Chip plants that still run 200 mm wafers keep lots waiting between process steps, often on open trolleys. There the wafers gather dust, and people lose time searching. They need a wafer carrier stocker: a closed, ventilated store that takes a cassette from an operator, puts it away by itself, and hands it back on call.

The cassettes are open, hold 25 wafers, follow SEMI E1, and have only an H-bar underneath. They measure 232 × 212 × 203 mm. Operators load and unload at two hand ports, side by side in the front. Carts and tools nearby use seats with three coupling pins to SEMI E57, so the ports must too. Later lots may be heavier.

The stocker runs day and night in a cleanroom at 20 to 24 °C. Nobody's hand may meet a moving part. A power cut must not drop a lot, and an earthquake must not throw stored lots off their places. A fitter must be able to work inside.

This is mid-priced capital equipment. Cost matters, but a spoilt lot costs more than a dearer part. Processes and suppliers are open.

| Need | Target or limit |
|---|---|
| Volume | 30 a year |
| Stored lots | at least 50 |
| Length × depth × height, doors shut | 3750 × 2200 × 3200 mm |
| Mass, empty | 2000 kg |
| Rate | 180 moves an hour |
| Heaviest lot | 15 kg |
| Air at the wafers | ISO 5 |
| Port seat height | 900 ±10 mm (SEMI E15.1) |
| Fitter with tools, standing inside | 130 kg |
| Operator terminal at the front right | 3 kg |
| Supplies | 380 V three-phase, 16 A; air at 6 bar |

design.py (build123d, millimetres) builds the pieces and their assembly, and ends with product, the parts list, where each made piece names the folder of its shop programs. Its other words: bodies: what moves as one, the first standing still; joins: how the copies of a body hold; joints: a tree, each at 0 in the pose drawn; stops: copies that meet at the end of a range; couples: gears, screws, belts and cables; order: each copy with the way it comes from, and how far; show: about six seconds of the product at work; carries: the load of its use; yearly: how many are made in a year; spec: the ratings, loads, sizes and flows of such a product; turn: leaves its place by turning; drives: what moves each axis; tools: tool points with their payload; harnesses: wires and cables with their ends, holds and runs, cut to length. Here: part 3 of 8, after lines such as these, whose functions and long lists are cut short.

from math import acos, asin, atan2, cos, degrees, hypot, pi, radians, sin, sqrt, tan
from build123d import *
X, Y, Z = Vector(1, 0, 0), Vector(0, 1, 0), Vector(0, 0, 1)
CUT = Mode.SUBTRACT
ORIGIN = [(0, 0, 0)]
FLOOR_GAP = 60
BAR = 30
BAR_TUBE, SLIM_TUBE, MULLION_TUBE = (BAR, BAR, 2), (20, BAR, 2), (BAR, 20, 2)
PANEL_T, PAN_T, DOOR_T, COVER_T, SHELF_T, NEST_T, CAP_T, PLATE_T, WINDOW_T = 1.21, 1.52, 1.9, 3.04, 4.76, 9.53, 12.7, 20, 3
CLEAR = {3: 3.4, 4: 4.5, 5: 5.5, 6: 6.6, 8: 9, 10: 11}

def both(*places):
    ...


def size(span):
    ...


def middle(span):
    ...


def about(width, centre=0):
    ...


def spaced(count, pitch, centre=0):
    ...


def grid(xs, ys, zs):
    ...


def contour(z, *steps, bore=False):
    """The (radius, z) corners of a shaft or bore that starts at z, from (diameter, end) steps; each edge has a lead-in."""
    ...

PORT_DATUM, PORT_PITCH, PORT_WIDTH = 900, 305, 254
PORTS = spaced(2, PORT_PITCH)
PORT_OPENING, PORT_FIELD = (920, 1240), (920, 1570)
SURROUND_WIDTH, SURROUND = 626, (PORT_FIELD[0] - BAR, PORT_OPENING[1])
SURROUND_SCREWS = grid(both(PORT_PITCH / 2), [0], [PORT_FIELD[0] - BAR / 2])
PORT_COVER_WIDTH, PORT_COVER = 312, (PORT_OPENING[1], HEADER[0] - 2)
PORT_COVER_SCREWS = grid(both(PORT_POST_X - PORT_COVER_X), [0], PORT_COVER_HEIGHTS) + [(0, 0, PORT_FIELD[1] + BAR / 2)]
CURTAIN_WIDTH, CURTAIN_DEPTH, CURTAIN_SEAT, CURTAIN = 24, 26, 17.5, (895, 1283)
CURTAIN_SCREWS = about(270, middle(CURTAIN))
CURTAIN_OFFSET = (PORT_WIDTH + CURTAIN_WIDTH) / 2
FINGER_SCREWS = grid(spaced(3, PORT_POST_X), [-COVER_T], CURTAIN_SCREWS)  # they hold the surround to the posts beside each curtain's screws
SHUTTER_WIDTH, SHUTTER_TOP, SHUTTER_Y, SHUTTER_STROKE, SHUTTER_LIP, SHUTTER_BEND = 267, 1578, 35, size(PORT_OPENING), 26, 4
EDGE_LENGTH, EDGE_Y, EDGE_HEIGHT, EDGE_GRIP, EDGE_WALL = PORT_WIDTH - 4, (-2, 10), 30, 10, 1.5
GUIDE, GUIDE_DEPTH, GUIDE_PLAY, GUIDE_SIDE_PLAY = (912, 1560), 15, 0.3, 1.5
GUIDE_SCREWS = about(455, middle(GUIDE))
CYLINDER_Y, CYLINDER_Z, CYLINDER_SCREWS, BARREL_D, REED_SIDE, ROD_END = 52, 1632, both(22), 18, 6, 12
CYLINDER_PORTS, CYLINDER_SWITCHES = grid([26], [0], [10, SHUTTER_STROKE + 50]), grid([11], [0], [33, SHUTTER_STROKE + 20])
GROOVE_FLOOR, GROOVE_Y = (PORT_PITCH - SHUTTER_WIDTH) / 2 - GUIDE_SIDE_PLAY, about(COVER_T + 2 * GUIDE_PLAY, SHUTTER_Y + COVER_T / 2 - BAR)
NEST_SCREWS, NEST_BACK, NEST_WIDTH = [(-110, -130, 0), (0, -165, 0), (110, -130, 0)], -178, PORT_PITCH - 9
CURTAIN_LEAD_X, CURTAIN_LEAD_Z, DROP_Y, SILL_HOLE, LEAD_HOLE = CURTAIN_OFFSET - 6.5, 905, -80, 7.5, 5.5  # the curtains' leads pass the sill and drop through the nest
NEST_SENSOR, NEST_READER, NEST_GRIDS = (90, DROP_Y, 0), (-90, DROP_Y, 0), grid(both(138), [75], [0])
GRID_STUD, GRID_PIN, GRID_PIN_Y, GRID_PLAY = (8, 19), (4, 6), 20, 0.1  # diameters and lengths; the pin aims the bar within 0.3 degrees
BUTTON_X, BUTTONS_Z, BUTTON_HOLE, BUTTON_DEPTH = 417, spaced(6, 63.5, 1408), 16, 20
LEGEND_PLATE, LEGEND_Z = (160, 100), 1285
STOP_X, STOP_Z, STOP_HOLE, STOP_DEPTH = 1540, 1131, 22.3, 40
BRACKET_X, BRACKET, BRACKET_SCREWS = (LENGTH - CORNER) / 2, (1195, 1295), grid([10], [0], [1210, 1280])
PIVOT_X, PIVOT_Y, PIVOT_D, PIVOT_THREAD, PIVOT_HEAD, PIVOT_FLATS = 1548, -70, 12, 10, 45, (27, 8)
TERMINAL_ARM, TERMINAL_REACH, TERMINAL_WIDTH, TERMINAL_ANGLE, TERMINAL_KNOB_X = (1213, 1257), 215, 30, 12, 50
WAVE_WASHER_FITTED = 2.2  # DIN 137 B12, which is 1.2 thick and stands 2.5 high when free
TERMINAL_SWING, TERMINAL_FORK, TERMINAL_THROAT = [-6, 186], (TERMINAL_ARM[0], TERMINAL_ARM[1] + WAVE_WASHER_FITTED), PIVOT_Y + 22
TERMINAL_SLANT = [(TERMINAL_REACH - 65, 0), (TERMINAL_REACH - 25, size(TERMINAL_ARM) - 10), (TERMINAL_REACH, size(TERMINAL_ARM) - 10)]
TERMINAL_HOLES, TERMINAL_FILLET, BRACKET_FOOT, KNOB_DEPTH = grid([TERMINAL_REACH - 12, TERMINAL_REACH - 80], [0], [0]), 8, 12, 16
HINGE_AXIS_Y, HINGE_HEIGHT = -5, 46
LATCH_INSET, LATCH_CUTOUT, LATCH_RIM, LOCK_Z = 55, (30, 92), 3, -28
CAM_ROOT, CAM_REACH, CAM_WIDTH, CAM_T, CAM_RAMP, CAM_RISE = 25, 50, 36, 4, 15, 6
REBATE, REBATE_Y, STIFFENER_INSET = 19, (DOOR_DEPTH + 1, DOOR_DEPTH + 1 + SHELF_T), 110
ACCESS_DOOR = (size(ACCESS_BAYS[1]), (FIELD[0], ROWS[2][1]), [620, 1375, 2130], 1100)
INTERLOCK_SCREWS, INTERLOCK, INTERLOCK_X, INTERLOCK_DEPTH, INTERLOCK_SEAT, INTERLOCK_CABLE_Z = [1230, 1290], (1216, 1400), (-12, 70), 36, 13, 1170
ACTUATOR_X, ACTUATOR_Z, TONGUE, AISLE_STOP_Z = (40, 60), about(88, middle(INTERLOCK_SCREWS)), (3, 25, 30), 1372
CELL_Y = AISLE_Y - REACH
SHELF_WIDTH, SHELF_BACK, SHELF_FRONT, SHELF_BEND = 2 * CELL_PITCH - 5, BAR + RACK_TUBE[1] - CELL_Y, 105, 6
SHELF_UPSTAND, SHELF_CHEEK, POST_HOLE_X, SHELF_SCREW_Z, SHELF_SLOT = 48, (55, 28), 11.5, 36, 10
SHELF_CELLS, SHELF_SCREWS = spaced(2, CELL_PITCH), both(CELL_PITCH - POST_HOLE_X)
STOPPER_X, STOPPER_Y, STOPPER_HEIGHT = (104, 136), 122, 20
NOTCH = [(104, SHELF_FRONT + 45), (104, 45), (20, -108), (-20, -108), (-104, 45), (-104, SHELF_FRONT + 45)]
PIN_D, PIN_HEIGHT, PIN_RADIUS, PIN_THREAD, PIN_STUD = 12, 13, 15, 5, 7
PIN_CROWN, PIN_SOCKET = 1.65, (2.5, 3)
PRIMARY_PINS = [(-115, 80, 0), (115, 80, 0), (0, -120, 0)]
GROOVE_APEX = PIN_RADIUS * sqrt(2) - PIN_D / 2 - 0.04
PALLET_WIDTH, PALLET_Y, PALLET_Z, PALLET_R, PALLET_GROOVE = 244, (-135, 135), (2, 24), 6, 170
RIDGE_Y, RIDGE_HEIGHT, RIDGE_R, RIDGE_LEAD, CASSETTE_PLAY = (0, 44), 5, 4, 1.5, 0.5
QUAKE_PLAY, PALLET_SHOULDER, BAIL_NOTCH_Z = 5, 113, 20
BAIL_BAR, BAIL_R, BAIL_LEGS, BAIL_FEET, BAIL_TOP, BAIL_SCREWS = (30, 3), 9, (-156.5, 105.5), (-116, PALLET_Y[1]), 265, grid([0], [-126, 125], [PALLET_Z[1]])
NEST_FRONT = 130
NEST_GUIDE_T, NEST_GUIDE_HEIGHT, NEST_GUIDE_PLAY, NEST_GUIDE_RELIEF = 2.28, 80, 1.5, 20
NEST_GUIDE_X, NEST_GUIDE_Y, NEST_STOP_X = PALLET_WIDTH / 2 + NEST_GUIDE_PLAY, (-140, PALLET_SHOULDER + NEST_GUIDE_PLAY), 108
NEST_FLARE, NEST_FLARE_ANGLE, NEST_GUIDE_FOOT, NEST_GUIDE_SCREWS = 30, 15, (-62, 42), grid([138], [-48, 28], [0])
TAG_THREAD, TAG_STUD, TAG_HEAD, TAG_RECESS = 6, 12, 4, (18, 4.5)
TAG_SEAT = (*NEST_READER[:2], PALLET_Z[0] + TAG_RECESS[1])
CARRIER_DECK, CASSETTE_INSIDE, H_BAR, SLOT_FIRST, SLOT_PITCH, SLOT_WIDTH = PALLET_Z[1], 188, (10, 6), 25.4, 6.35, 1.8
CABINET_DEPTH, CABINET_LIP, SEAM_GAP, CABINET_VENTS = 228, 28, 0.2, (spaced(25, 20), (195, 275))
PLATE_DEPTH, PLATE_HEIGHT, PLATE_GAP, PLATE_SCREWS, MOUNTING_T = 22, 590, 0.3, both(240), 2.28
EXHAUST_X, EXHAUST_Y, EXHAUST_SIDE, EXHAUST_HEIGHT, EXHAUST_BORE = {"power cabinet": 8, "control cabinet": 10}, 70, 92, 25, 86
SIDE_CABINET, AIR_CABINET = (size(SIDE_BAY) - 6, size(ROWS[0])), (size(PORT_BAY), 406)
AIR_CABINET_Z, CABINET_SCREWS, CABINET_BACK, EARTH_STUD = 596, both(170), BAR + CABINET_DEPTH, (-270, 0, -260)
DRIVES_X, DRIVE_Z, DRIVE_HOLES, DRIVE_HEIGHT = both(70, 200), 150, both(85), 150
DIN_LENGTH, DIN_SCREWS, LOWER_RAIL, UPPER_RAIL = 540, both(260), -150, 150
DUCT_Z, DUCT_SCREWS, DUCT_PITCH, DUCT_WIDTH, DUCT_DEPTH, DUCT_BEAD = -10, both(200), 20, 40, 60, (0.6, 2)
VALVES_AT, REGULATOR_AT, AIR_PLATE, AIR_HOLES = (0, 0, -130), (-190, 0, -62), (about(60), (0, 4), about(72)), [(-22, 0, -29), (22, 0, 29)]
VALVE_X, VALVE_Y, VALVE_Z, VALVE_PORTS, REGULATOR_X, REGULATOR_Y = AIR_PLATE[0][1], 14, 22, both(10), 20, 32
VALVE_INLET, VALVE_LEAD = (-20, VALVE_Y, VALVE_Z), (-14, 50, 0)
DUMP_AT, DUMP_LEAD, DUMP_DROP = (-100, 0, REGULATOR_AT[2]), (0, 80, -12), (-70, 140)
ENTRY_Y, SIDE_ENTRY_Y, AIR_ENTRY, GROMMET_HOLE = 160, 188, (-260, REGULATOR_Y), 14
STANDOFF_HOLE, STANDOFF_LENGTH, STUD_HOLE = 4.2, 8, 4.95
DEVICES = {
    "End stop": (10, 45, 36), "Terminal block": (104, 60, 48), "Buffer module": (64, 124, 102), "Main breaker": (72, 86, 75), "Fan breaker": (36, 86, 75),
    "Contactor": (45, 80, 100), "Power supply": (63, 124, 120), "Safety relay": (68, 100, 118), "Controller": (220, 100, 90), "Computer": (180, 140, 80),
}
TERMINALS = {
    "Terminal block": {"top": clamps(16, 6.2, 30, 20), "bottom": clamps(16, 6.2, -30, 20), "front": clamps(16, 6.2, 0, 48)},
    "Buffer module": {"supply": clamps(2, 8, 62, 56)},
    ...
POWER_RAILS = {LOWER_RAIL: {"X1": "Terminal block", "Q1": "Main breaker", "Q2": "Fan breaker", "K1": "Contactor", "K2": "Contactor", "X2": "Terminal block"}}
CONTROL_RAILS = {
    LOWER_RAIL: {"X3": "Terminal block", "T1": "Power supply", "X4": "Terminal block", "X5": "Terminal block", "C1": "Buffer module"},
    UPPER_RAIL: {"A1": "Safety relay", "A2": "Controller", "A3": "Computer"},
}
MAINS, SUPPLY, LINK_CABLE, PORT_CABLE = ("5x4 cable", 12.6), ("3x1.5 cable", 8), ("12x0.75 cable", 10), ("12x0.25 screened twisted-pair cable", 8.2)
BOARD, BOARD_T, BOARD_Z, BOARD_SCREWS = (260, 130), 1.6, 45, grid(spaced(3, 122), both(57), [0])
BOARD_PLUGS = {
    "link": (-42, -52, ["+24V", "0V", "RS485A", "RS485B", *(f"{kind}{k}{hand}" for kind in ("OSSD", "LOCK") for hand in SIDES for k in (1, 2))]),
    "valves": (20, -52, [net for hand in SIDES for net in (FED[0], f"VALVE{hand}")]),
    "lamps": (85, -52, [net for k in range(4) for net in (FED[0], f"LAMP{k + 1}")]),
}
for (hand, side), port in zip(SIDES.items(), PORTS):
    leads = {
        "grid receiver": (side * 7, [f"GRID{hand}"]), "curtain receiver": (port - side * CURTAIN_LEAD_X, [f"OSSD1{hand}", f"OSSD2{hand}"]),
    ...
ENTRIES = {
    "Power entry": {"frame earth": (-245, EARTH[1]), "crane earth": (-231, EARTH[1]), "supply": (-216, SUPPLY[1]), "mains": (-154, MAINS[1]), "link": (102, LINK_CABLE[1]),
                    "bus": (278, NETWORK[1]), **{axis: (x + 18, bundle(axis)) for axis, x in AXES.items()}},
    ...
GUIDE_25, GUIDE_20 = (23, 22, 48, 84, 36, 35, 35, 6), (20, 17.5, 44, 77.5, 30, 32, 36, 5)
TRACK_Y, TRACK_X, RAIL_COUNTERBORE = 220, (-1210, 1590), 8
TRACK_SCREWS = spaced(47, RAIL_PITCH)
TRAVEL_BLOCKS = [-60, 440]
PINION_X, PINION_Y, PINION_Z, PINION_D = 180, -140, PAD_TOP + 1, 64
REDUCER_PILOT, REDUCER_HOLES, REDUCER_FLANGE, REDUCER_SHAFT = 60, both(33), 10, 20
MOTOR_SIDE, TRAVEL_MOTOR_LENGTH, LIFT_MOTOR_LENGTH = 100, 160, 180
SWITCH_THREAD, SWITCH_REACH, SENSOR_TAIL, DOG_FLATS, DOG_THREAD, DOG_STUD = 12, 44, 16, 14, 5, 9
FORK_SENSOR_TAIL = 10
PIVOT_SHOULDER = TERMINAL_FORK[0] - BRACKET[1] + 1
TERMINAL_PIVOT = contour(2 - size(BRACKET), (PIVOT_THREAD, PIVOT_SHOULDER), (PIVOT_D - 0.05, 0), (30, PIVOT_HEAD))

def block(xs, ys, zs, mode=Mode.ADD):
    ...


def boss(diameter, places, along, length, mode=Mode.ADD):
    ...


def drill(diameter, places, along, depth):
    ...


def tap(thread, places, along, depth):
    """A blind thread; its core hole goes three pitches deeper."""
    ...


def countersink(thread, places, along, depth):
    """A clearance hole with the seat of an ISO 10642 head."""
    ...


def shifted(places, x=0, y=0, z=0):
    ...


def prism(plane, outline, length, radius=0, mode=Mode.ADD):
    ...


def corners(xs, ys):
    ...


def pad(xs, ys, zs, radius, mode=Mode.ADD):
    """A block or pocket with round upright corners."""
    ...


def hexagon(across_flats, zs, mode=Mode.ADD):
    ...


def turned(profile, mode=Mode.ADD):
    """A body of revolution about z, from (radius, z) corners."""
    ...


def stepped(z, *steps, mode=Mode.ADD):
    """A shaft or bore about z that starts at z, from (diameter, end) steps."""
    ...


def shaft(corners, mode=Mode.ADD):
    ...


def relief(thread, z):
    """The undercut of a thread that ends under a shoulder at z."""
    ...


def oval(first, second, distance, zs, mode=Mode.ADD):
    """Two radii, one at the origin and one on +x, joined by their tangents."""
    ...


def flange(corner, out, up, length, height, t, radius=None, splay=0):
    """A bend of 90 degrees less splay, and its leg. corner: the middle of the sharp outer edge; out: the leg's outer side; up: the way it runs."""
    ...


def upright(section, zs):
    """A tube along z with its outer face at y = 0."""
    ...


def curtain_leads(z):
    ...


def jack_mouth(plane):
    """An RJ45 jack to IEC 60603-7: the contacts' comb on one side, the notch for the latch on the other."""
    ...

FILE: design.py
def make_door_stiffener():  # it keeps the access door's free edge on its seal
    with BuildPart() as piece:
        upright(MULLION_TUBE, about(size(ACCESS_DOOR[1]) - 2 * BAR, middle(ACCESS_DOOR[1])))
    return piece.part


def make_hinge_frame_leaf():
    with BuildPart() as piece:
        block((-24, -5.3), (HINGE_AXIS_Y, 0), about(HINGE_HEIGHT))
        for zs in ((-HINGE_HEIGHT / 2, -10), (10, HINGE_HEIGHT / 2)):
            block((-6, 0), (HINGE_AXIS_Y, -0.3), zs)
            boss(9.4, [(0, HINGE_AXIS_Y, zs[0])], Z, size(zs))
        boss(5, [(0, HINGE_AXIS_Y, -10)], Z, 20)
    return piece.part


def make_hinge_door_leaf():
    with BuildPart() as piece:
        block((5.3, 24), (HINGE_AXIS_Y, 0), about(HINGE_HEIGHT))
        block((0, 6), (HINGE_AXIS_Y, -0.3), about(19.9))
        boss(9.4, [(0, HINGE_AXIS_Y, -9.95)], Z, 19.9)
        drill(5.06, [(0, HINGE_AXIS_Y, -10)], Z, 20)
    return piece.part


def latch_housing():
    """The seal presses the leaf against its outer flange; the clips behind only keep it in an open leaf."""
    (width, height), half = LATCH_CUTOUT, (LATCH_CUTOUT[0] - 0.1) / 2
    block(about(width + 2 * LATCH_RIM), (-3, 0), about(height + 2 * LATCH_RIM))
    prism(Plane.XY.offset(0.05 - height / 2), [(-half, 0), (half, 0), (half, 1), (half - 5, 16), (5 - half, 16), (-half, 1)], height - 0.1)
    block(about(16), (DOOR_T, DOOR_T + 2), about(height + 1.2))
    block(about(width - 6), (-3, -1), about(height - 6), CUT)
    drill(10.06, [(0, -3, 0)], Y, 19)


def latch_handle(way):
    """way: 1 if its cam points to the right. The cam's ramps draw the leaf onto its seal."""
    block(about(16), (-7, -3.2), about(80))
    boss(18, [(0, -7, 0)], Y, 6)
    boss(10, [(0, -1, 0)], Y, 18)
    face = REBATE_Y[1]
    boss(13, [(0, 16.05, 0)], Y, face + CAM_T - 16.05)
    block((0, way * CAM_REACH), (face, face + CAM_T), about(CAM_WIDTH - 2 * CAM_RAMP))
    block((0, way * CAM_ROOT), (face, face + CAM_T), about(12))
    ramp = [(face, CAM_WIDTH / 2 - CAM_RAMP), (face + CAM_RISE, CAM_WIDTH / 2), (face + CAM_RISE + 1, CAM_WIDTH / 2)]
    prism(Plane.YZ.offset(way * (CAM_ROOT - 5)), [*ramp, *((y, -z) for y, z in ramp[::-1])], way * (CAM_REACH - CAM_ROOT + 5))


def make_latch_housing():
    with BuildPart() as piece:
        latch_housing()
    return piece.part


def make_latch_handle():
    with BuildPart() as piece:
        latch_handle(1)
    return piece.part


def make_lock_housing():
    with BuildPart() as piece:
        latch_housing()
    return piece.part


def lock_handle(way):
    """With the lock's cylinder and keyway."""
    latch_handle(way)
    drill(12, [(0, -7, LOCK_Z)], Y, 1)
    block(about(2), (-7, -4), about(8, LOCK_Z), CUT)


def make_lock_handle():
    with BuildPart() as piece:
        lock_handle(-1)
    return piece.part


def make_left_lock_housing():
    with BuildPart() as piece:
        latch_housing()
    return piece.part


def make_left_lock_handle():
    with BuildPart() as piece:
        lock_handle(1)
    return piece.part


# ---- Ports

def surround_blank():
    with BuildPart() as piece:
        block(about(SURROUND_WIDTH), (-COVER_T, 0), SURROUND)
        for port in PORTS:
            block(about(PORT_WIDTH, port), (-COVER_T, 0), PORT_OPENING, CUT)
            drill(3, grid(about(2 * CURTAIN_OFFSET, port), [0], CURTAIN_SCREWS), -Y, COVER_T)
        drill(CLEAR[4], SURROUND_SCREWS, -Y, COVER_T)
        drill(LEAD_HOLE, curtain_leads(CURTAIN_LEAD_Z), -Y, COVER_T)
    return piece.part


def make_port_surround():
    blank = surround_blank()
    with BuildPart() as piece:
        add(blank)
        countersink(3, FINGER_SCREWS, Y, COVER_T)
    return piece.part


def make_port_cover():
    with BuildPart() as piece:
        block(about(PORT_COVER_WIDTH), (-COVER_T, 0), PORT_COVER)
        drill(CLEAR[4], PORT_COVER_SCREWS, -Y, COVER_T)
    return piece.part


def make_light_curtain():  # its lens looks along +x
    with BuildPart() as piece:
        zs = [z - middle(CURTAIN) for z in CURTAIN_SCREWS]
        pad(about(CURTAIN_WIDTH), (-CURTAIN_DEPTH, 0), about(size(CURTAIN)), 2)
        block((CURTAIN_WIDTH / 2 - 0.5, CURTAIN_WIDTH / 2), about(18, -CURTAIN_DEPTH / 2), about(size(CURTAIN) - 8), CUT)
        drill(CLEAR[3], grid([0], [0], zs), -Y, CURTAIN_DEPTH)
        drill(6.5, grid([0], [-CURTAIN_SEAT], zs), -Y, CURTAIN_DEPTH)
    return piece.part


def make_sill_grommet():  # it lines both walls of the tube
    with BuildPart() as piece:
        stepped(0.2 - BAR, (SILL_HOLE, -BAR_TUBE[2] - 1.5), (SILL_HOLE + 1, -BAR_TUBE[2]), (SILL_HOLE, 0), (SILL_HOLE + 2, 1.5))
        drill(LEAD_HOLE, [(0, 0, -BAR)], Z, 2 * BAR)
    return piece.part


def make_shutter():  # z from its top
    with BuildPart() as piece:
        root = -SHUTTER_BEND - COVER_T
        block(about(SHUTTER_WIDTH), (0, COVER_T), (PORT_OPENING[1] + EDGE_HEIGHT - EDGE_GRIP - SHUTTER_TOP, root - 4))
        block(about(EDGE_LENGTH), (0, COVER_T), (root - 4, root))
        flange((0, 0, 0), Z, Y, EDGE_LENGTH, SHUTTER_LIP, COVER_T, SHUTTER_BEND)
        drill(CLEAR[6], [(0, CYLINDER_Y - SHUTTER_Y, 0)], -Z, COVER_T)
    return piece.part


def make_shutter_edge():  # its hollow bulb gives 15 on a wrist
    with BuildPart() as piece:
        end, seat = Plane.YZ.offset(-EDGE_LENGTH / 2), EDGE_HEIGHT - EDGE_GRIP
        prism(end, corners(EDGE_Y, (0, EDGE_HEIGHT)), EDGE_LENGTH, EDGE_WALL)
        prism(end, corners(about(size(EDGE_Y) - 2 * EDGE_WALL, middle(EDGE_Y)), (EDGE_WALL, seat - 2 * EDGE_WALL)), EDGE_LENGTH, 1, CUT)
        block(about(EDGE_LENGTH), (0, COVER_T), (seat, EDGE_HEIGHT), CUT)
    return piece.part


def guide_holes():
    return [(0, 0, z - middle(GUIDE)) for z in GUIDE_SCREWS]


def shutter_guide(xs, sides):
    """sides: where it has a groove for a shutter's edge."""
    block(xs, (0, GUIDE_DEPTH), about(size(GUIDE)))
    for side in sides:
        block((side * GROOVE_FLOOR, side * 30), GROOVE_Y, about(size(GUIDE)), CUT)
    drill(CLEAR[4], guide_holes(), Y, GUIDE_DEPTH)


def make_outer_shutter_guide():
    with BuildPart() as piece:
        shutter_guide((-10, 25), [1])
    return piece.part


def make_middle_shutter_guide():
    with BuildPart() as piece:
        shutter_guide((-25, 25), [-1, 1])
    return piece.part


def make_cylinder_bracket():
    with BuildPart() as piece:
        screw_z = PORT_FIELD[1] + BAR / 2 - CYLINDER_Z
        block(about(64), (0, COVER_T), (screw_z - 10, -4 - COVER_T))
        flange((0, 0, 0), Z, Y, 64, 37, COVER_T, 4)
        drill(16.5, [(0, CYLINDER_Y - BAR, 0)], -Z, COVER_T)
        drill(CLEAR[5], grid(CYLINDER_SCREWS, [0], [screw_z]), Y, COVER_T)
    return piece.part


def make_cylinder_barrel():  # with a throttle fitting and a switch at each end
    """A spring bolt in its head locks the shut shutter until the lower port is fed; a piloted check valve in that port holds the blade where it is when the air is dumped."""
    with BuildPart() as piece:
        stepped(-16, (16, 0), (22, 20), (BARREL_D, SHUTTER_STROKE + 40), (22, SHUTTER_STROKE + 60))
        boss(10, CYLINDER_PORTS, -X, 18)
        boss(14, [(0, 0, CYLINDER_PORTS[0][2])], -X, 28)
        with Locations(*CYLINDER_SWITCHES):
            Box(REED_SIDE, REED_SIDE, 24)
        stepped(-16, (6.06, 8), (10, 20), (16, SHUTTER_STROKE + 32), (6, SHUTTER_STROKE + 52), mode=CUT)
        drill(2.5, CYLINDER_PORTS, -X, CYLINDER_PORTS[0][0])
    return piece.part


def make_cylinder_rod():  # with its jam nut
    with BuildPart() as piece:
        piston = CYLINDER_Z - SHUTTER_TOP + SHUTTER_STROKE + 20
        stepped(-ROD_END, (6, piston), (15.94, piston + 12))
        hexagon(10, (0, 4))
    return piece.part


def make_cylinder_nut():
    with BuildPart() as piece:
        hexagon(24, (0, 8))
        drill(16, ORIGIN, Z, 8)
    return piece.part


def make_rod_nut():
    with BuildPart() as piece:
        hexagon(10, (0, 5.2))
        boss(9, ORIGIN, Z, 7)
        drill(6, ORIGIN, Z, 7)
    return piece.part


def fork_notch(t, x=0):
    prism(Plane((x, 0, -t)), NOTCH, t, 8, CUT)
    drill(PIN_THREAD, shifted(PRIMARY_PINS, x), -Z, t)


def nest_blank():
    with BuildPart() as piece:
        pad(about(NEST_WIDTH), (NEST_BACK, NEST_FRONT), (-NEST_T, 0), 8)
        fork_notch(NEST_T)
        drill(18, grid(both(CURTAIN_LEAD_X - 2), [DROP_Y - 3], [0]), -Z, NEST_T)
    return piece.part


def nest_guide_screws(z=0):
    return [(side * x, y, z) for x, y, _ in NEST_GUIDE_SCREWS for side in (-1, 1)]


def make_port_nest():  # load port datum and pins to SEMI E15.1 and E57
    blank = nest_blank()
    with BuildPart() as piece:
        add(blank)
        countersink(6, NEST_SCREWS, -Z, NEST_T)
        drill(8, [NEST_SENSOR], -Z, NEST_T)
        drill(GRID_STUD[0] + GRID_PLAY, NEST_GRIDS, -Z, NEST_T)
        drill(GRID_PIN[0] + GRID_PLAY, shifted(NEST_GRIDS, y=GRID_PIN_Y), -Z, NEST_T)
        drill(18, [NEST_READER], -Z, NEST_T)
        drill(5, nest_guide_screws(), -Z, NEST_T)
    return piece.part


def nest_guide():
    """On the +x side: a wall with a foot, a flare toward the operator and a stop at the far end. The curtain's lead passes under the flare."""
    t, (mouth, stop), top = NEST_GUIDE_T, NEST_GUIDE_Y, NEST_GUIDE_HEIGHT
    xs, low, high = (NEST_GUIDE_X, NEST_GUIDE_X + t), (3 * t, top), (NEST_GUIDE_RELIEF, top)
    block(xs, (mouth, stop - t), high)
    block(xs, (NEST_GUIDE_FOOT[0], stop - t), low)
    block(xs, NEST_GUIDE_FOOT, (2 * t, top))
    flange((xs[0], middle(NEST_GUIDE_FOOT), 0), -Z, X, size(NEST_GUIDE_FOOT), NEST_WIDTH / 2 - xs[0], t)
    flange((xs[0], mouth - 2 * t, middle(high)), -Y, X, size(high), 2 * t + NEST_FLARE * sin(radians(NEST_FLARE_ANGLE)), t, splay=90 - NEST_FLARE_ANGLE)
    flange((xs[1], stop + t, middle(low)), Y, -X, size(low), xs[1] - NEST_STOP_X, t)
    drill(CLEAR[5], NEST_GUIDE_SCREWS, Z, t)


def make_right_nest_guide():
    with BuildPart() as piece:
        nest_guide()
    return piece.part


def make_left_nest_guide():
    with BuildPart() as piece:
        nest_guide()
        mirror(about=Plane.YZ, mode=Mode.REPLACE)
    return piece.part


def barrel_sensor(thread, nut, reach):
    """Its lock nut bears at z = 0, and it looks toward -z."""
    stepped(-reach, (thread, 10), (0.7 * thread, SENSOR_TAIL))
    hexagon(nut, (0, 4))


def make_limit_switch():
    with BuildPart() as piece:
        barrel_sensor(SWITCH_THREAD, 17, SWITCH_REACH)
    return piece.part


def make_fork_sensor():  # it stands in the wrist post and looks up through the fork
    with BuildPart() as piece:
        stepped(-FORK_SENSOR_TAIL, (5, 15))
        hexagon(7, (0, 2.5))
    return piece.part


def make_seating_sensor():
    with BuildPart() as piece:
        barrel_sensor(8, 13, 9)
    return piece.part


def make_tag_reader():
    with BuildPart() as piece:
        barrel_sensor(18, 24, 10)
    return piece.part


def make_light_grid():  # it checks the carrier's height; its lead leaves by the hollow stud
    with BuildPart() as piece:
        pad(about(22), about(50), (0, size(PORT_OPENING)), 2)
        boss(GRID_STUD[0], ORIGIN, -Z, GRID_STUD[1])
        boss(GRID_PIN[0], [(0, GRID_PIN_Y, 0)], -Z, GRID_PIN[1])
    return piece.part


def make_grid_nut():
    with BuildPart() as piece:
        hexagon(13, (0, 6.8))
        drill(GRID_STUD[0], ORIGIN, Z, 6.8)
    return piece.part


def push_button():
    """The panel's face is at z = 0; the ridge behind it clips into the hole."""
    stepped(-BUTTON_DEPTH, (BUTTON_HOLE - 0.1, -PANEL_T - 1), (BUTTON_HOLE + 0.7, -PANEL_T), (BUTTON_HOLE - 0.1, 0), (19, 3), (14, 5))


def make_dark_button():
    with BuildPart() as piece:
        push_button()
    return piece.part


def make_light_button():
    with BuildPart() as piece:
        push_button()
    return piece.part


def make_status_lamp():
    with BuildPart() as piece:
        push_button()
    return piece.part


def make_legend_plate():  # under the lamps, on transfer tape
    with BuildPart() as piece:
        prism(Plane.XZ, corners(*map(about, LEGEND_PLATE)), PANEL_T, 2)
    return piece.part


def make_stop_button():
    with BuildPart() as piece:
        turned([(0, -STOP_DEPTH), (10, -STOP_DEPTH), (10, -14), (11, -14), (11, 0), (15, 0), (15, 10), (11, 10), (11, 18), (20, 18), (20, 26), (14, 31), (0, 32)])
    return piece.part


def make_stop_button_nut():
    with BuildPart() as piece:
        turned([(11, 0), (15, 0), (15, 6), (11, 6)])
    return piece.part


def make_door_interlock():  # a spring bolt locks the tongue; toward the aisle it has an escape release, the fitter's leaving button and a stop button
    with BuildPart() as piece:
        thick, reach, height = TONGUE
        block(INTERLOCK_X, (0, INTERLOCK_DEPTH), INTERLOCK)
        block(about(thick + 7, middle(ACTUATOR_X)), (0, reach + 3), about(height + 4, middle(ACTUATOR_Z)), CUT)
        for diameter, z, proud in ((28, middle(ACTUATOR_Z), 16), (16, AISLE_STOP_Z - 50, 4), (22, AISLE_STOP_Z, 10)):
            boss(diameter, [(middle(INTERLOCK_X), INTERLOCK_DEPTH, z)], Y, proud)
        boss(40, [(middle(INTERLOCK_X), INTERLOCK_DEPTH + 10, AISLE_STOP_Z)], Y, 14)
        drill(CLEAR[4], grid([0], [0], INTERLOCK_SCREWS), Y, INTERLOCK_SEAT)
        drill(8.5, grid([0], [INTERLOCK_SEAT], INTERLOCK_SCREWS), Y, INTERLOCK_DEPTH)
    return piece.part


def actuator_screws(y):
    return grid([middle(ACTUATOR_X)], [y], INTERLOCK_SCREWS)


def make_interlock_actuator():  # a fitter's padlock in its tongue keeps the door from shutting
    with BuildPart() as piece:
        thick, reach, height = TONGUE
        block(ACTUATOR_X, (DOOR_T, BAR - 3), ACTUATOR_Z)
        block(about(thick, middle(ACTUATOR_X)), (BAR - 3, BAR + reach), about(height, middle(ACTUATOR_Z)))
        drill(10, [(ACTUATOR_X[0], BAR + reach - 10, middle(ACTUATOR_Z))], X, size(ACTUATOR_X))
        drill(4, actuator_screws(DOOR_T), Y, 8)
    return piece.part


# ---- Terminal arm

def make_terminal_bracket():
    with BuildPart() as piece:
        x, y = PIVOT_X - BRACKET_X, PIVOT_Y
        with BuildSketch(Plane.XY.offset(BRACKET[0])) as face:
            Polygon((22, 0), (-28, 0), (x - 20, y + 8), (x - 16, y - 16), (x + 10, y - 18), (-2, -BRACKET_FOOT), (22, -BRACKET_FOOT), align=None)
            throat, *corners = face.vertices().sort_by_distance((-2, -BRACKET_FOOT))
            fillet(corners, 4)
            fillet(face.vertices().sort_by_distance(throat)[0], 10)
        extrude(amount=size(BRACKET), dir=Z)
        block((x - 30, 0), (y - 30, TERMINAL_THROAT), TERMINAL_FORK, CUT)
        drill(PIVOT_D, [(x, y, BRACKET[1])], -Z, BRACKET[1] - TERMINAL_ARM[0])
        drill(PIVOT_THREAD, [(x, y, BRACKET[0])], Z, size(BRACKET))
        drill(CLEAR[6], BRACKET_SCREWS, -Y, BRACKET_FOOT)
    return piece.part


def make_terminal_arm():
    with BuildPart() as piece:
        height = size(TERMINAL_ARM)
        oval(TERMINAL_WIDTH / 2, TERMINAL_WIDTH / 2, TERMINAL_REACH - TERMINAL_WIDTH / 2, (0, height))
        with BuildSketch(Plane.XZ) as face:
            Polygon(*TERMINAL_SLANT, (TERMINAL_REACH, 0), align=None)
            fillet(face.vertices().sort_by_distance(TERMINAL_SLANT[1])[0], TERMINAL_FILLET)
        extrude(amount=TERMINAL_WIDTH, both=True, mode=CUT)
        drill(PIVOT_D, ORIGIN, Z, height)
        tap(8, [(TERMINAL_KNOB_X, 0, 0)], Z, KNOB_DEPTH)
        drill(CLEAR[6], TERMINAL_HOLES, Z, height)
    return piece.part

def make_terminal_pivot():
    with BuildPart() as piece:
        shaft(TERMINAL_PIVOT)
        relief(PIVOT_THREAD, PIVOT_SHOULDER)
        tap(8, [(0, 0, PIVOT_HEAD)], -Z, KNOB_DEPTH)
        for side in (-1, 1):  # spanner flats
            block((side * PIVOT_FLATS[0] / 2, side * 20), about(30), (PIVOT_HEAD - PIVOT_FLATS[1], PIVOT_HEAD), CUT)
    return piece.part


def make_wave_washer():
    with BuildPart() as piece:
        bearing_ring(13, 24, WAVE_WASHER_FITTED)
    return piece.part


def make_knob():
    with BuildPart() as piece:
        stepped(-12, (8, 0), (32, 6), (14, 22), (26, 30))
    return piece.part


# ---- Racks and carriers

def in_cells(places):
    return [place for cell in SHELF_CELLS for place in shifted(places, cell)]


def make_shelf():  # for two cells; it hangs on two posts, on which the heels of its cheeks bear, and its middle lies on a comb
    with BuildPart() as piece:
        bend = SHELF_BEND + SHELF_T
        xs, ys = about(SHELF_WIDTH - 2 * bend), (SHELF_BACK + bend, SHELF_FRONT)
        block(xs, ys, (-SHELF_T, 0))
        flange((0, SHELF_BACK, -SHELF_T), -Y, Z, size(xs), SHELF_UPSTAND, SHELF_T, SHELF_BEND)
        block(about(SHELF_WIDTH + 2), (SHELF_BACK, SHELF_BACK + SHELF_T), (bend + 4, SHELF_UPSTAND))
        cheek = [(ys[0], -bend), (ys[1], -bend), (ys[1], -SHELF_CHEEK[1]), (SHELF_BACK, -SHELF_CHEEK[0]), (SHELF_BACK, -bend - 8), (ys[0], -bend - 8)]
        for side in (-1, 1):
            flange((side * SHELF_WIDTH / 2, middle(ys), 0), side * X, -Z, size(ys), SHELF_CHEEK[1], SHELF_T, SHELF_BEND)
            prism(Plane.YZ.offset(side * SHELF_WIDTH / 2), cheek, -side * SHELF_T)
        for x, _, _ in in_cells(grid(both(middle(STOPPER_X)), [0], [0])):  # two stoppers keep each carrier out of the aisle in an earthquake
            block(about(size(STOPPER_X), x), (SHELF_FRONT, STOPPER_Y - bend), (-SHELF_T, 0))
            flange((x, STOPPER_Y, -SHELF_T), Y, Z, size(STOPPER_X), STOPPER_HEIGHT + SHELF_T, SHELF_T, SHELF_BEND)
        for cell in SHELF_CELLS:
            fork_notch(SHELF_T, cell)
            block(about(BAIL_BAR[0] + 2 * QUAKE_PLAY, cell), (SHELF_BACK, SHELF_BACK + SHELF_T), (BAIL_NOTCH_Z, SHELF_UPSTAND), CUT)
        with BuildSketch(Plane.XZ.offset(-SHELF_BACK)) as slots, Locations(*grid(SHELF_SCREWS, [SHELF_SCREW_Z], [0])):
            SlotOverall(SHELF_SLOT, CLEAR[6])
        extrude(slots.sketch, SHELF_T, dir=Y, mode=CUT)
    return piece.part


def pin_flank():
    """Where the pin's shoulder radius begins and ends."""
    return [(r, sqrt(PIN_RADIUS**2 - (r + PIN_D / 2) ** 2)) for r in (PIN_D / 2, PIN_CROWN)]


def make_coupling_pin():  # SEMI E57: crown and shoulder of radius 15; a key in the stud's socket tightens it from below
    with BuildPart() as piece:
        (shoulder, brow), (key, depth) = pin_flank(), PIN_SOCKET
        with BuildSketch(Plane.XZ):
            with BuildLine():
                Polyline((0, PIN_HEIGHT), (0, -PIN_STUD), *contour(-PIN_STUD, (PIN_THREAD, 0))[:2], (PIN_THREAD / 2, 0), (PIN_D / 2, 0), shoulder)
                RadiusArc(shoulder, brow, -PIN_RADIUS)
                TangentArc((0, PIN_HEIGHT), brow, tangent=(1, 0))
            make_face()
        revolve(axis=Axis.Z)
        relief(PIN_THREAD, 0)
        hexagon(key, (-PIN_STUD, depth - PIN_STUD), CUT)
        drill(key - 0.05, [(0, 0, -PIN_STUD)], Z, depth + 0.5)
    return piece.part


def make_pallet():  # three grooves to SEMI E57; its ridges stand between the cassette's walls, and take its H-bar between them
    with BuildPart() as piece:
        ridges = (CARRIER_DECK, CARRIER_DECK + RIDGE_HEIGHT)
        side, nose = PALLET_WIDTH / 2, STOPPER_X[0] - QUAKE_PLAY
        half = [(side, PALLET_Y[0]), (side, PALLET_SHOULDER), (nose, PALLET_SHOULDER), (nose, PALLET_Y[1])]
        prism(Plane.XY.offset(PALLET_Z[0]), half + [(-x, y) for x, y in half[::-1]], size(PALLET_Z), PALLET_R)
        pad(about(CASSETTE_INSIDE - CASSETTE_PLAY), RIDGE_Y, ridges, RIDGE_R)
        block(about(PALLET_WIDTH), about(H_BAR[0] + CASSETTE_PLAY, middle(RIDGE_Y)), ridges, CUT)
        chamfer(piece.edges().group_by(Axis.Z)[-1], RIDGE_LEAD)
        for way in map(Vector, PRIMARY_PINS):
            prism(Plane(ORIGIN[0], x_dir=Z.cross(way), z_dir=way), [(-GROOVE_APEX, 0), (GROOVE_APEX, 0), (0, GROOVE_APEX)], PALLET_GROOVE, mode=CUT)
        drill(TAG_RECESS[0], [(*TAG_SEAT[:2], PALLET_Z[0])], Z, TAG_RECESS[1])
        drill(TAG_THREAD, [TAG_SEAT], Z, size(PALLET_Z))
        drill(5, BAIL_SCREWS, -Z, size(PALLET_Z))
    return piece.part


def bail_line():
    """The corners of the bail's middle line as (y, z), from the rear foot to the front one."""
    (rear, front), z = BAIL_LEGS, CARRIER_DECK + BAIL_BAR[1] / 2
    return [(BAIL_FEET[0], z), (rear, z), (rear, BAIL_TOP), (front, BAIL_TOP), (front, z), (BAIL_FEET[1], z)]


def make_pallet_bail():  # the lot is carried by it, and its front leg bars the cassette's mouth, 4 from the wafers; the cassette goes under it from the side
    with BuildPart() as piece:
        with BuildLine(Plane.YZ) as path:
            FilletPolyline(*bail_line(), radius=BAIL_R)
        with BuildSketch(Plane((0, *bail_line()[0]), x_dir=X, z_dir=-Y)):
            Rectangle(*BAIL_BAR)
        sweep(path=path.line)
        drill(CLEAR[5], BAIL_SCREWS, Z, BAIL_BAR[1])
    return piece.part


def make_pallet_tag():  # in a port it stands over the reader
    with BuildPart() as piece:
        hexagon(10, (0, TAG_HEAD))
        boss(TAG_THREAD, ORIGIN, -Z, TAG_STUD)
    return piece.part


def make_carrier():  # H-bar and slots to SEMI E1
    with BuildPart() as piece:
        block(about(CASSETTE_INSIDE), about(H_BAR[0], middle(RIDGE_Y)), (CARRIER_DECK, CARRIER_DECK + H_BAR[1]))
        for side in (-1, 1):
            outline = [(CASSETTE_INSIDE / 2, 100), (CASSETTE_INSIDE / 2, -12), (60, -73), (60, -112), (68, -112), (68, -84), (106, -32), (106, 94), (116, 94), (116, 100)]
            prism(Plane.XY.offset(CARRIER_DECK), [(side * x, y) for x, y in outline], 203)
        prism(Plane.XY.offset(CARRIER_DECK + 198), [(106, 100), (106, -32), (68, -84), (-68, -84), (-106, -32), (-106, 100)], 5)
        with BuildSketch(*(Plane.XY.offset(CARRIER_DECK + SLOT_FIRST - SLOT_WIDTH / 2 + k * SLOT_PITCH) for k in range(25))):
            with Locations((0, 60)):
                SlotCenterToCenter(120, 202, rotation=90)
        extrude(amount=SLOT_WIDTH, mode=CUT)
    return piece.part


# ---- Cabinets; the face that carries the devices is at y = 0 and the opening toward +y

def cabinet(plain, lipped, behind=0):
    """plain, lipped: from the middle to a plain wall, and to one whose lip is screwed to the frame; behind: room for a mounting plate.

    The lipped walls lap the edges of the plain ones, and the four corners are welded.
    """
    t, back, depth = DOOR_T, -(DOOR_T + behind) * Y, CABINET_DEPTH + behind
    seam = (back.Y + 3 * t, CABINET_DEPTH - 3 * t)
    block(about(2 * (plain + lipped).X - 4 * t), (back.Y, -behind), about(2 * (plain + lipped).Z - 4 * t))
    for side in (-1, 1):
        out = side * lipped.normalized()
        flange(back + side * plain, side * plain.normalized(), Y, 2 * lipped.length - 4 * t, depth + t - 1, t)
        flange(back + side * lipped, out, Y, 2 * plain.length - 4 * t, depth - t, t)
        flange(CABINET_DEPTH * Y + side * lipped - t * out, Y, out, 2 * plain.length - 4 * t, CABINET_LIP, t)
        for wall, along, reach in ((side * lipped, plain, plain.length), (side * plain, lipped, lipped.length - t - SEAM_GAP)):
            prism(wall_plane(wall, middle(seam), along), corners(about(2 * reach), about(size(seam))), -t)
    drill(CLEAR[5], cabinet_screws(plain, lipped), Y, t)


def cabinet_screws(plain, lipped):
    reach = lipped + lipped.normalized() * BAR / 2
    return [tuple(plain.normalized() * along + side * reach + (CABINET_DEPTH - DOOR_T) * Y) for along in CABINET_SCREWS for side in (-1, 1)]


SIDE_WALLS, AIR_WALLS = (X * SIDE_CABINET[0] / 2, Z * SIDE_CABINET[1] / 2), (Z * AIR_CABINET[1] / 2, X * AIR_CABINET[0] / 2)


def wall_plane(wall, y, along=X):
    """On the outer face of a cabinet's wall, with z pointing out."""
    return Plane(wall + y * Y, x_dir=along, z_dir=wall)


ENTRY_PLANES = {
    "power cabinet": [("Power entry", wall_plane(-SIDE_WALLS[1], ENTRY_Y))],
    "control cabinet": [("Control entry", wall_plane(-SIDE_WALLS[1], ENTRY_Y)), ("Top entry", wall_plane(SIDE_WALLS[1], ENTRY_Y))],
    "air cabinet": [("Port entry", wall_plane(AIR_WALLS[0], CABINET_BACK - CELL_Y - DROP_Y)), *(("Side entry", wall_plane(side * AIR_WALLS[1], SIDE_ENTRY_Y, Z)) for side in (1, -1))],
}
AIR_GROMMETS = [(*AIR_ENTRY, -AIR_CABINET[1] / 2), (-BOARD_PLUGS["link"][0], 110, -AIR_CABINET[1] / 2), (*DUMP_DROP, -AIR_CABINET[1] / 2)]


def entry_span(name):
    xs = [x for x, _ in ENTRIES[name].values()]
    return min(xs) - 10, max(xs) + 10


def entry_cutouts(name):
    for strip, plane in ENTRY_PLANES[name]:
        prism(plane, corners(entry_span(strip), about(24)), -DOOR_T, mode=CUT)


def drive_screws():
    """Those of the four drives, and of the braking resistor in their middle."""
    return shifted(grid([*DRIVES_X, 0], [0], DRIVE_HOLES), z=DRIVE_Z)


def plate_screws(side):
    return grid([side * SIDE_CABINET[0] / 2], [8 - PLATE_DEPTH], PLATE_SCREWS)


def exhaust_plane(name):
    return Plane((EXHAUST_X[name], EXHAUST_Y, -SIDE_CABINET[1] / 2), x_dir=X, z_dir=-Z)


def air_screws(place):
    return shifted(AIR_HOLES, *place)


def board_standoffs():
    return [(x, -DOOR_T, BOARD_Z + y) for x, y, _ in BOARD_SCREWS]


def switch_cabinet(name):
    """The roof is closed. The fan draws clean air in by slots in the back, which the mounting plate screens, and blows the heat down toward the floor."""
    cabinet(*SIDE_WALLS, PLATE_DEPTH)
    entry_cutouts(name)
    with Locations(*grid(CABINET_VENTS[0], [-PLATE_DEPTH - DOOR_T / 2], [middle(CABINET_VENTS[1])])):
        Box(5, DOOR_T, size(CABINET_VENTS[1]), mode=CUT)
    prism(exhaust_plane(name), corners(about(EXHAUST_SIDE), about(EXHAUST_SIDE)), -DOOR_T, mode=CUT)
    drill(CLEAR[5], plate_screws(-1), X, SIDE_CABINET[0])


def mounting_plate(rails, screws=()):
    t, width = MOUNTING_T, SIDE_CABINET[0] - 2 * (DOOR_T + PLATE_GAP)
    block(about(width - 4 * t), (-t, 0), about(PLATE_HEIGHT))
    for side in (-1, 1):
        flange((side * width / 2, 0, 0), side * X, -Y, PLATE_HEIGHT, PLATE_DEPTH - DOOR_T, t)
    drill(5, plate_screws(-1), X, SIDE_CABINET[0])
    drill(4, [*screws, *grid(DIN_SCREWS, [0], rails), *grid(DUCT_SCREWS, [0], [DUCT_Z])], -Y, t)
    drill(STUD_HOLE, [EARTH_STUD], -Y, t)


def make_power_plate():
    with BuildPart() as piece:
        mounting_plate(POWER_RAILS, drive_screws())
    return piece.part


def make_control_plate():
    with BuildPart() as piece:
        mounting_plate(CONTROL_RAILS)
    return piece.part


def make_power_cabinet():
    with BuildPart() as piece:
        switch_cabinet("power cabinet")
    return piece.part


def make_control_cabinet():
    with BuildPart() as piece:
        switch_cabinet("control cabinet")
    return piece.part


def make_air_cabinet():
    with BuildPart() as piece:
        cabinet(*AIR_WALLS)
        entry_cutouts("air cabinet")
        drill(GROMMET_HOLE, AIR_GROMMETS, Z, DOOR_T)
        drill(4, air_screws(VALVES_AT) + air_screws(REGULATOR_AT) + air_screws(DUMP_AT), -Y, DOOR_T)
        drill(STANDOFF_HOLE, board_standoffs(), Y, DOOR_T)
    return piece.part


def entry_strip(name):
    """Its rim lies on the wall at z = 0, and its lip clips behind."""
    xs = entry_span(name)
    for margin, zs in ((4, (0, 5)), (-0.1, (-DOOR_T, 0)), (0.5, (-DOOR_T - 2, -DOOR_T))):
        pad(about(size(xs) + 2 * margin, middle(xs)), about(24 + 2 * margin), zs, 2)
    for x, diameter in ENTRIES[name].values():
        drill(diameter, [(x, 0, 5)], -Z, 10)


def make_power_entry():
    with BuildPart() as piece:
        entry_strip("Power entry")
    return piece.part


def make_control_entry():
    with BuildPart() as piece:
        entry_strip("Control entry")
    return piece.part


def make_top_entry():
    with BuildPart() as piece:
        entry_strip("Top entry")
    return piece.part


def make_port_entry():
    with BuildPart() as piece:
        entry_strip("Port entry")
    return piece.part


def make_side_entry():
    with BuildPart() as piece:
        entry_strip("Side entry")
    return piece.part


def make_grommet():
    with BuildPart() as piece:
        stepped(-DOOR_T - 2, (GROMMET_HOLE + 1, -DOOR_T), (GROMMET_HOLE - 0.05, 0), (GROMMET_HOLE + 6, 3))
        drill(PORT_CABLE[1], [(0, 0, 3)], -Z, 8)
    return piece.part


def make_earth_stud():
    with BuildPart() as piece:
        boss(5, ORIGIN, Z, 16)
    return piece.part


def make_earth_nut():
    with BuildPart() as piece:
        hexagon(8, (0, 4.7))
        drill(5, ORIGIN, Z, 4.7)
    return piece.part


def make_standoff():
    with BuildPart() as piece:
        bearing_ring(3, STANDOFF_HOLE, STANDOFF_LENGTH)
    return piece.part


def make_port_board():
    with BuildPart() as piece:
        block(about(BOARD[0]), about(BOARD[1]), (0, BOARD_T))
        drill(3.2, BOARD_SCREWS, Z, BOARD_T)
    return piece.part


def make_mounting_rail():  # top-hat rail to EN 60715
    with BuildPart() as piece:
        prism(Plane.YZ.offset(-DIN_LENGTH / 2), [(y, side * z) for side in (1, -1) for y, z in [(0, 13.5), (6.5, 13.5), (6.5, 17.5), (7.5, 17.5), (7.5, 12.5), (1, 12.5)][::side]], DIN_LENGTH)
        drill(CLEAR[4], grid(DIN_SCREWS, [0], [0]), Y, 1)
    return piece.part


def duct_outside(mode=Mode.ADD):
    """The cover snaps over the beads on its rims."""
    block(about(DIN_LENGTH), (0, DUCT_DEPTH), about(DUCT_WIDTH), mode)
    block(about(DIN_LENGTH), (DUCT_DEPTH - DUCT_BEAD[1], DUCT_DEPTH), about(DUCT_WIDTH + 2 * DUCT_BEAD[0]), mode)


def make_wiring_duct():
    with BuildPart() as piece:
        duct_outside()
        block(about(DIN_LENGTH), (2, DUCT_DEPTH), about(DUCT_WIDTH - 4), CUT)
        with Locations(*grid(spaced(25, DUCT_PITCH), [37], [0])):
            Box(12, 50, 2 * DUCT_WIDTH, mode=CUT)
        drill(CLEAR[4], grid(DUCT_SCREWS, [0], [0]), Y, 2)
    return piece.part


def make_duct_cover():
    with BuildPart() as piece:
        block(about(DIN_LENGTH), (DUCT_DEPTH - 4, DUCT_DEPTH + 1.5), about(DUCT_WIDTH + 3.6))
        duct_outside(CUT)
    return piece.part


def make_exhaust_fan():  # its rim lies on the cabinet's floor at z = 0, and two barbs clip behind
    with BuildPart() as piece:
        top = EXHAUST_HEIGHT
        pad(about(EXHAUST_SIDE + 12), about(EXHAUST_SIDE + 12), (0, top), 5)
        block(about(EXHAUST_SIDE - 0.1), about(EXHAUST_SIDE - 0.1), (-6, 0))
        block(about(EXHAUST_SIDE + 1), about(20), (-DOOR_T - 2, -DOOR_T))
        drill(EXHAUST_BORE, [(0, 0, -6)], Z, top + 6)
        for zs in ((-6, -4), (top - 2, top)):
            for y in spaced(9, 9):
                block(about(EXHAUST_BORE + 2), about(2, y), zs)
        stepped(4, (8, top - 4), (36, top))
    return piece.part


def make_exhaust_rotor():
    with BuildPart() as piece:
        height = EXHAUST_HEIGHT - 4.05
        boss(36, ORIGIN, Z, height)
        with PolarLocations(28, 7), Locations(Location((0, 0, height / 2), (50, 0, 0))):
            Box(26, 1.5, 20)
        drill(8.06, [(0, 0, 3.95)], Z, height)
    return piece.part


def make_braking_resistor():  # it takes what the lift gives back on its way down
    with BuildPart() as piece:
        block(about(40), (0, 4), about(184))
        block(about(40), (4, 24), about(DRIVE_HEIGHT))
        with Locations(*grid(spaced(5, 7), [24], [0])):
            Box(3, 6, DRIVE_HEIGHT, mode=CUT)
        drill(CLEAR[4], grid([0], [0], DRIVE_HOLES), Y, 4)
    return piece.part


def sockets(name):
    for kind, count, pitch, place, out in TERMINALS.get(name, {}).values():
        mouth, poles = Plane(place, x_dir=X, z_dir=-out), shifted(grid(spaced(count, pitch), [0], [0]), *place)
        if kind == "ferrule":
            drill(4.5, poles, -out, 8)
        elif kind == "RJ45":
            jack_mouth(mouth)
        elif kind.startswith("M23"):
            boss(pitch, [place], -out, 13)
        else:
            prism(mouth, corners(about(count * pitch + 1), about(15.5 if pitch > 4 else 11.5)), 8, mode=CUT)
            boss(1, poles, -out, 8)


def rail_device(name, lever=0):
    """A housing with terminal steps above and below, clipped on the top-hat rail; lever: the width of its handle."""
    width, height, depth = DEVICES[name]
    block(about(width), (3.5, 0.7 * depth), about(height))
    block(about(width), (3.5, depth), about(0.6 * height))
    block(about(width), (6.5, 7.5), about(35), CUT)
    block(about(width), (0, 6.5), about(34), CUT)
    if lever:
        block(about(lever), (depth, depth + 9), about(8))
    sockets(name)


def make_end_stop():
    with BuildPart() as piece:
        rail_device("End stop")
    return piece.part


def make_buffer_module():
    with BuildPart() as piece:
        rail_device("Buffer module")
    return piece.part


def make_main_breaker():
    with BuildPart() as piece:
        rail_device("Main breaker", 66)
    return piece.part


def make_fan_breaker():
    with BuildPart() as piece:
        rail_device("Fan breaker", 30)
    return piece.part


def make_contactor():
    with BuildPart() as piece:
        rail_device("Contactor")
    return piece.part


def make_terminal_block():
    with BuildPart() as piece:
        rail_device("Terminal block")
    return piece.part


def make_power_supply():
    with BuildPart() as piece:
        rail_device("Power supply")
    return piece.part


def make_controller():
    with BuildPart() as piece:
        rail_device("Controller")
    return piece.part


def make_safety_relay():
    with BuildPart() as piece:
        rail_device("Safety relay")
    return piece.part


def make_computer():
    with BuildPart() as piece:
        rail_device("Computer")
    return piece.part


def make_servo_drive():
    with BuildPart() as piece:
        block(about(80), (0, 4), about(184))
        block(about(80), (4, 180), about(DRIVE_HEIGHT))
        with Locations(*grid(spaced(9, 8), [13], [0])):
            Box(5, 18, DRIVE_HEIGHT, mode=CUT)
        drill(CLEAR[4], grid([0], [0], DRIVE_HOLES), Y, 4)
        sockets("Servo drive")
    return piece.part


def make_valve_manifold():  # its valves are drawn energised, feeding the lower ports; it has air only while the dump valve is energised
    with BuildPart() as piece:
        feed, top = VALVE_INLET[0], VALVE_LEAD[1]
        block(*AIR_PLATE)
        block(both(VALVE_X), (4, 24), both(VALVE_Z))
        for x in both(VALVE_LEAD[0]):
            block(about(18, x), (24, top), both(VALVE_Z))
        drill(4, [VALVE_INLET], -Z, 14)
        drill(4, [(feed, VALVE_Y, 16)], X, 2 - feed)
        drill(4, [(0, VALVE_Y, 16)], -Z, 26)
        drill(4, [(-VALVE_X, VALVE_Y, VALVE_PORTS[0])], X, 2 * VALVE_X)
        for side in (-1, 1):
            drill(4, [(side * VALVE_X, VALVE_Y, VALVE_PORTS[1])], -side * X, 6)
            drill(3, [(side * (VALVE_X - 4), 24, VALVE_PORTS[1])], -Y, 10)
        drill(CLEAR[4], AIR_HOLES, Y, 4)
    return piece.part


def make_filter_regulator():
    with BuildPart() as piece:
        block(*AIR_PLATE)
        block(both(REGULATOR_X), (4, 50), about(24))
        boss(24, [(0, REGULATOR_Y, -70)], Z, 125)
        boss(24, [(0, 50, 0)], Y, 14)
        drill(6, [(-REGULATOR_X, REGULATOR_Y, 0)], X, 2 * REGULATOR_X)
        drill(CLEAR[4], AIR_HOLES, Y, 4)
    return piece.part


def make_dump_valve():  # drawn energised; without current in either coil, or with its knob turned and padlocked, it shuts off the supply and vents the manifold
    with BuildPart() as piece:
        block(*AIR_PLATE)
        block(both(REGULATOR_X), (4, 50), about(44))
        block(both(REGULATOR_X), (50, DUMP_LEAD[1]), about(20, DUMP_LEAD[2]))
        boss(18, [(0, 50, 11)], Y, 22)
        drill(7, [(-9, 64, 11)], X, 18)
        drill(6, [(-REGULATOR_X, REGULATOR_Y, 0)], X, 2 * REGULATOR_X)
        drill(CLEAR[4], AIR_HOLES, Y, 4)
    return piece.part


def make_levelling_foot():
    with BuildPart() as piece:
        turned([(0, 0), (20, 0), (20, 5), (9, 14), (6, 14), (6, 85), (0, 85)])
        hexagon(18, (14, 22))
        hexagon(18, (FLOOR_GAP - 10, FLOOR_GAP))
    return piece.part


# ---- Crane: travel

def guide_rail(guide, length, screws):
    """A profile rail along x, with a ball track in each flank."""
    # Its maker's caps are pressed flush into the counterbores, over the screws
    width, height, *_, thread = guide
    block(about(length), about(width), (0, height))
    for side in (-1, 1):
        block(about(length), (side * (width / 2 - 3), side * width / 2), (height - 11, height - 5), CUT)
    drill(CLEAR[thread], grid(screws, [0], [0]), Z, height)
    drill(2 * thread - 0.5, grid(screws, [0], [height]), -Z, RAIL_COUNTERBORE)


def block_holes(guide, z=0):
    return grid(about(guide[6]), about(guide[5]), [z])


def guide_block(guide):
    """Its end caps carry the wipers, and one of them a grease nipple."""
    rail_width, rail_height, width, length, top, *_, thread = guide
    block(about(length - 24), about(width), (5, top))
    block(about(length), about(width - 2), (5, top - 1))
    for diameter, reach in ((6, 2), (4, 6)):
        boss(diameter, [(length / 2, 0, top - 7)], X, reach)
    block(about(length), about(rail_width + 0.06), (0, rail_height + 0.03), CUT)
    for side in (-1, 1):
        block(about(length), (side * (rail_width / 2 - 2.5), side * (rail_width / 2 + 1)), (rail_height - 10.97, rail_height - 5.03))
    drill(thread, block_holes(guide, top), -Z, 8)


def motor_socket(length):
    """The mouth of the angled M23 socket for power, brake and encoder; it faces the flange."""
    return MOTOR_SIDE / 2 + 18, 0, length + 70


def gearmotor(length):
    """A servo motor on a planetary reducer; the flange is at z = 0 and the shaft points to -z."""
    pad(about(84), about(84), (0, REDUCER_FLANGE), 6)
    stepped(-4, (REDUCER_PILOT - 0.04, 0), (78, 85))
    pad(about(MOTOR_SIDE), about(MOTOR_SIDE), (85, 110 + length), 12)
    boss(0.8 * MOTOR_SIDE, [(0, 0, 110 + length)], Z, 30)
    boss(26, [motor_socket(length)], Z, 36)
    boss(22, shifted([motor_socket(length)], z=23), -X, 20)
    stepped(-4, (REDUCER_SHAFT + 0.06, 19.97), (40.06, 30.03), mode=CUT)
    drill(CLEAR[6], grid(REDUCER_HOLES, REDUCER_HOLES, [0]), Z, REDUCER_FLANGE)


def carriage_screws(z):
    return [hole for x, y, _ in grid(TRAVEL_BLOCKS, both(TRACK_Y), [0]) for hole in shifted(block_holes(GUIDE_25, z), x, y)]


def travel_motor_screws(z):
    return shifted(grid(REDUCER_HOLES, REDUCER_HOLES, [z]), PINION_X, PINION_Y)


def make_travel_rail():
    with BuildPart() as piece:
        guide_rail(GUIDE_25, size(TRACK_X), TRACK_SCREWS)
    return piece.part


def make_travel_block():
    with BuildPart() as piece:
        guide_block(GUIDE_25)
    return piece.part
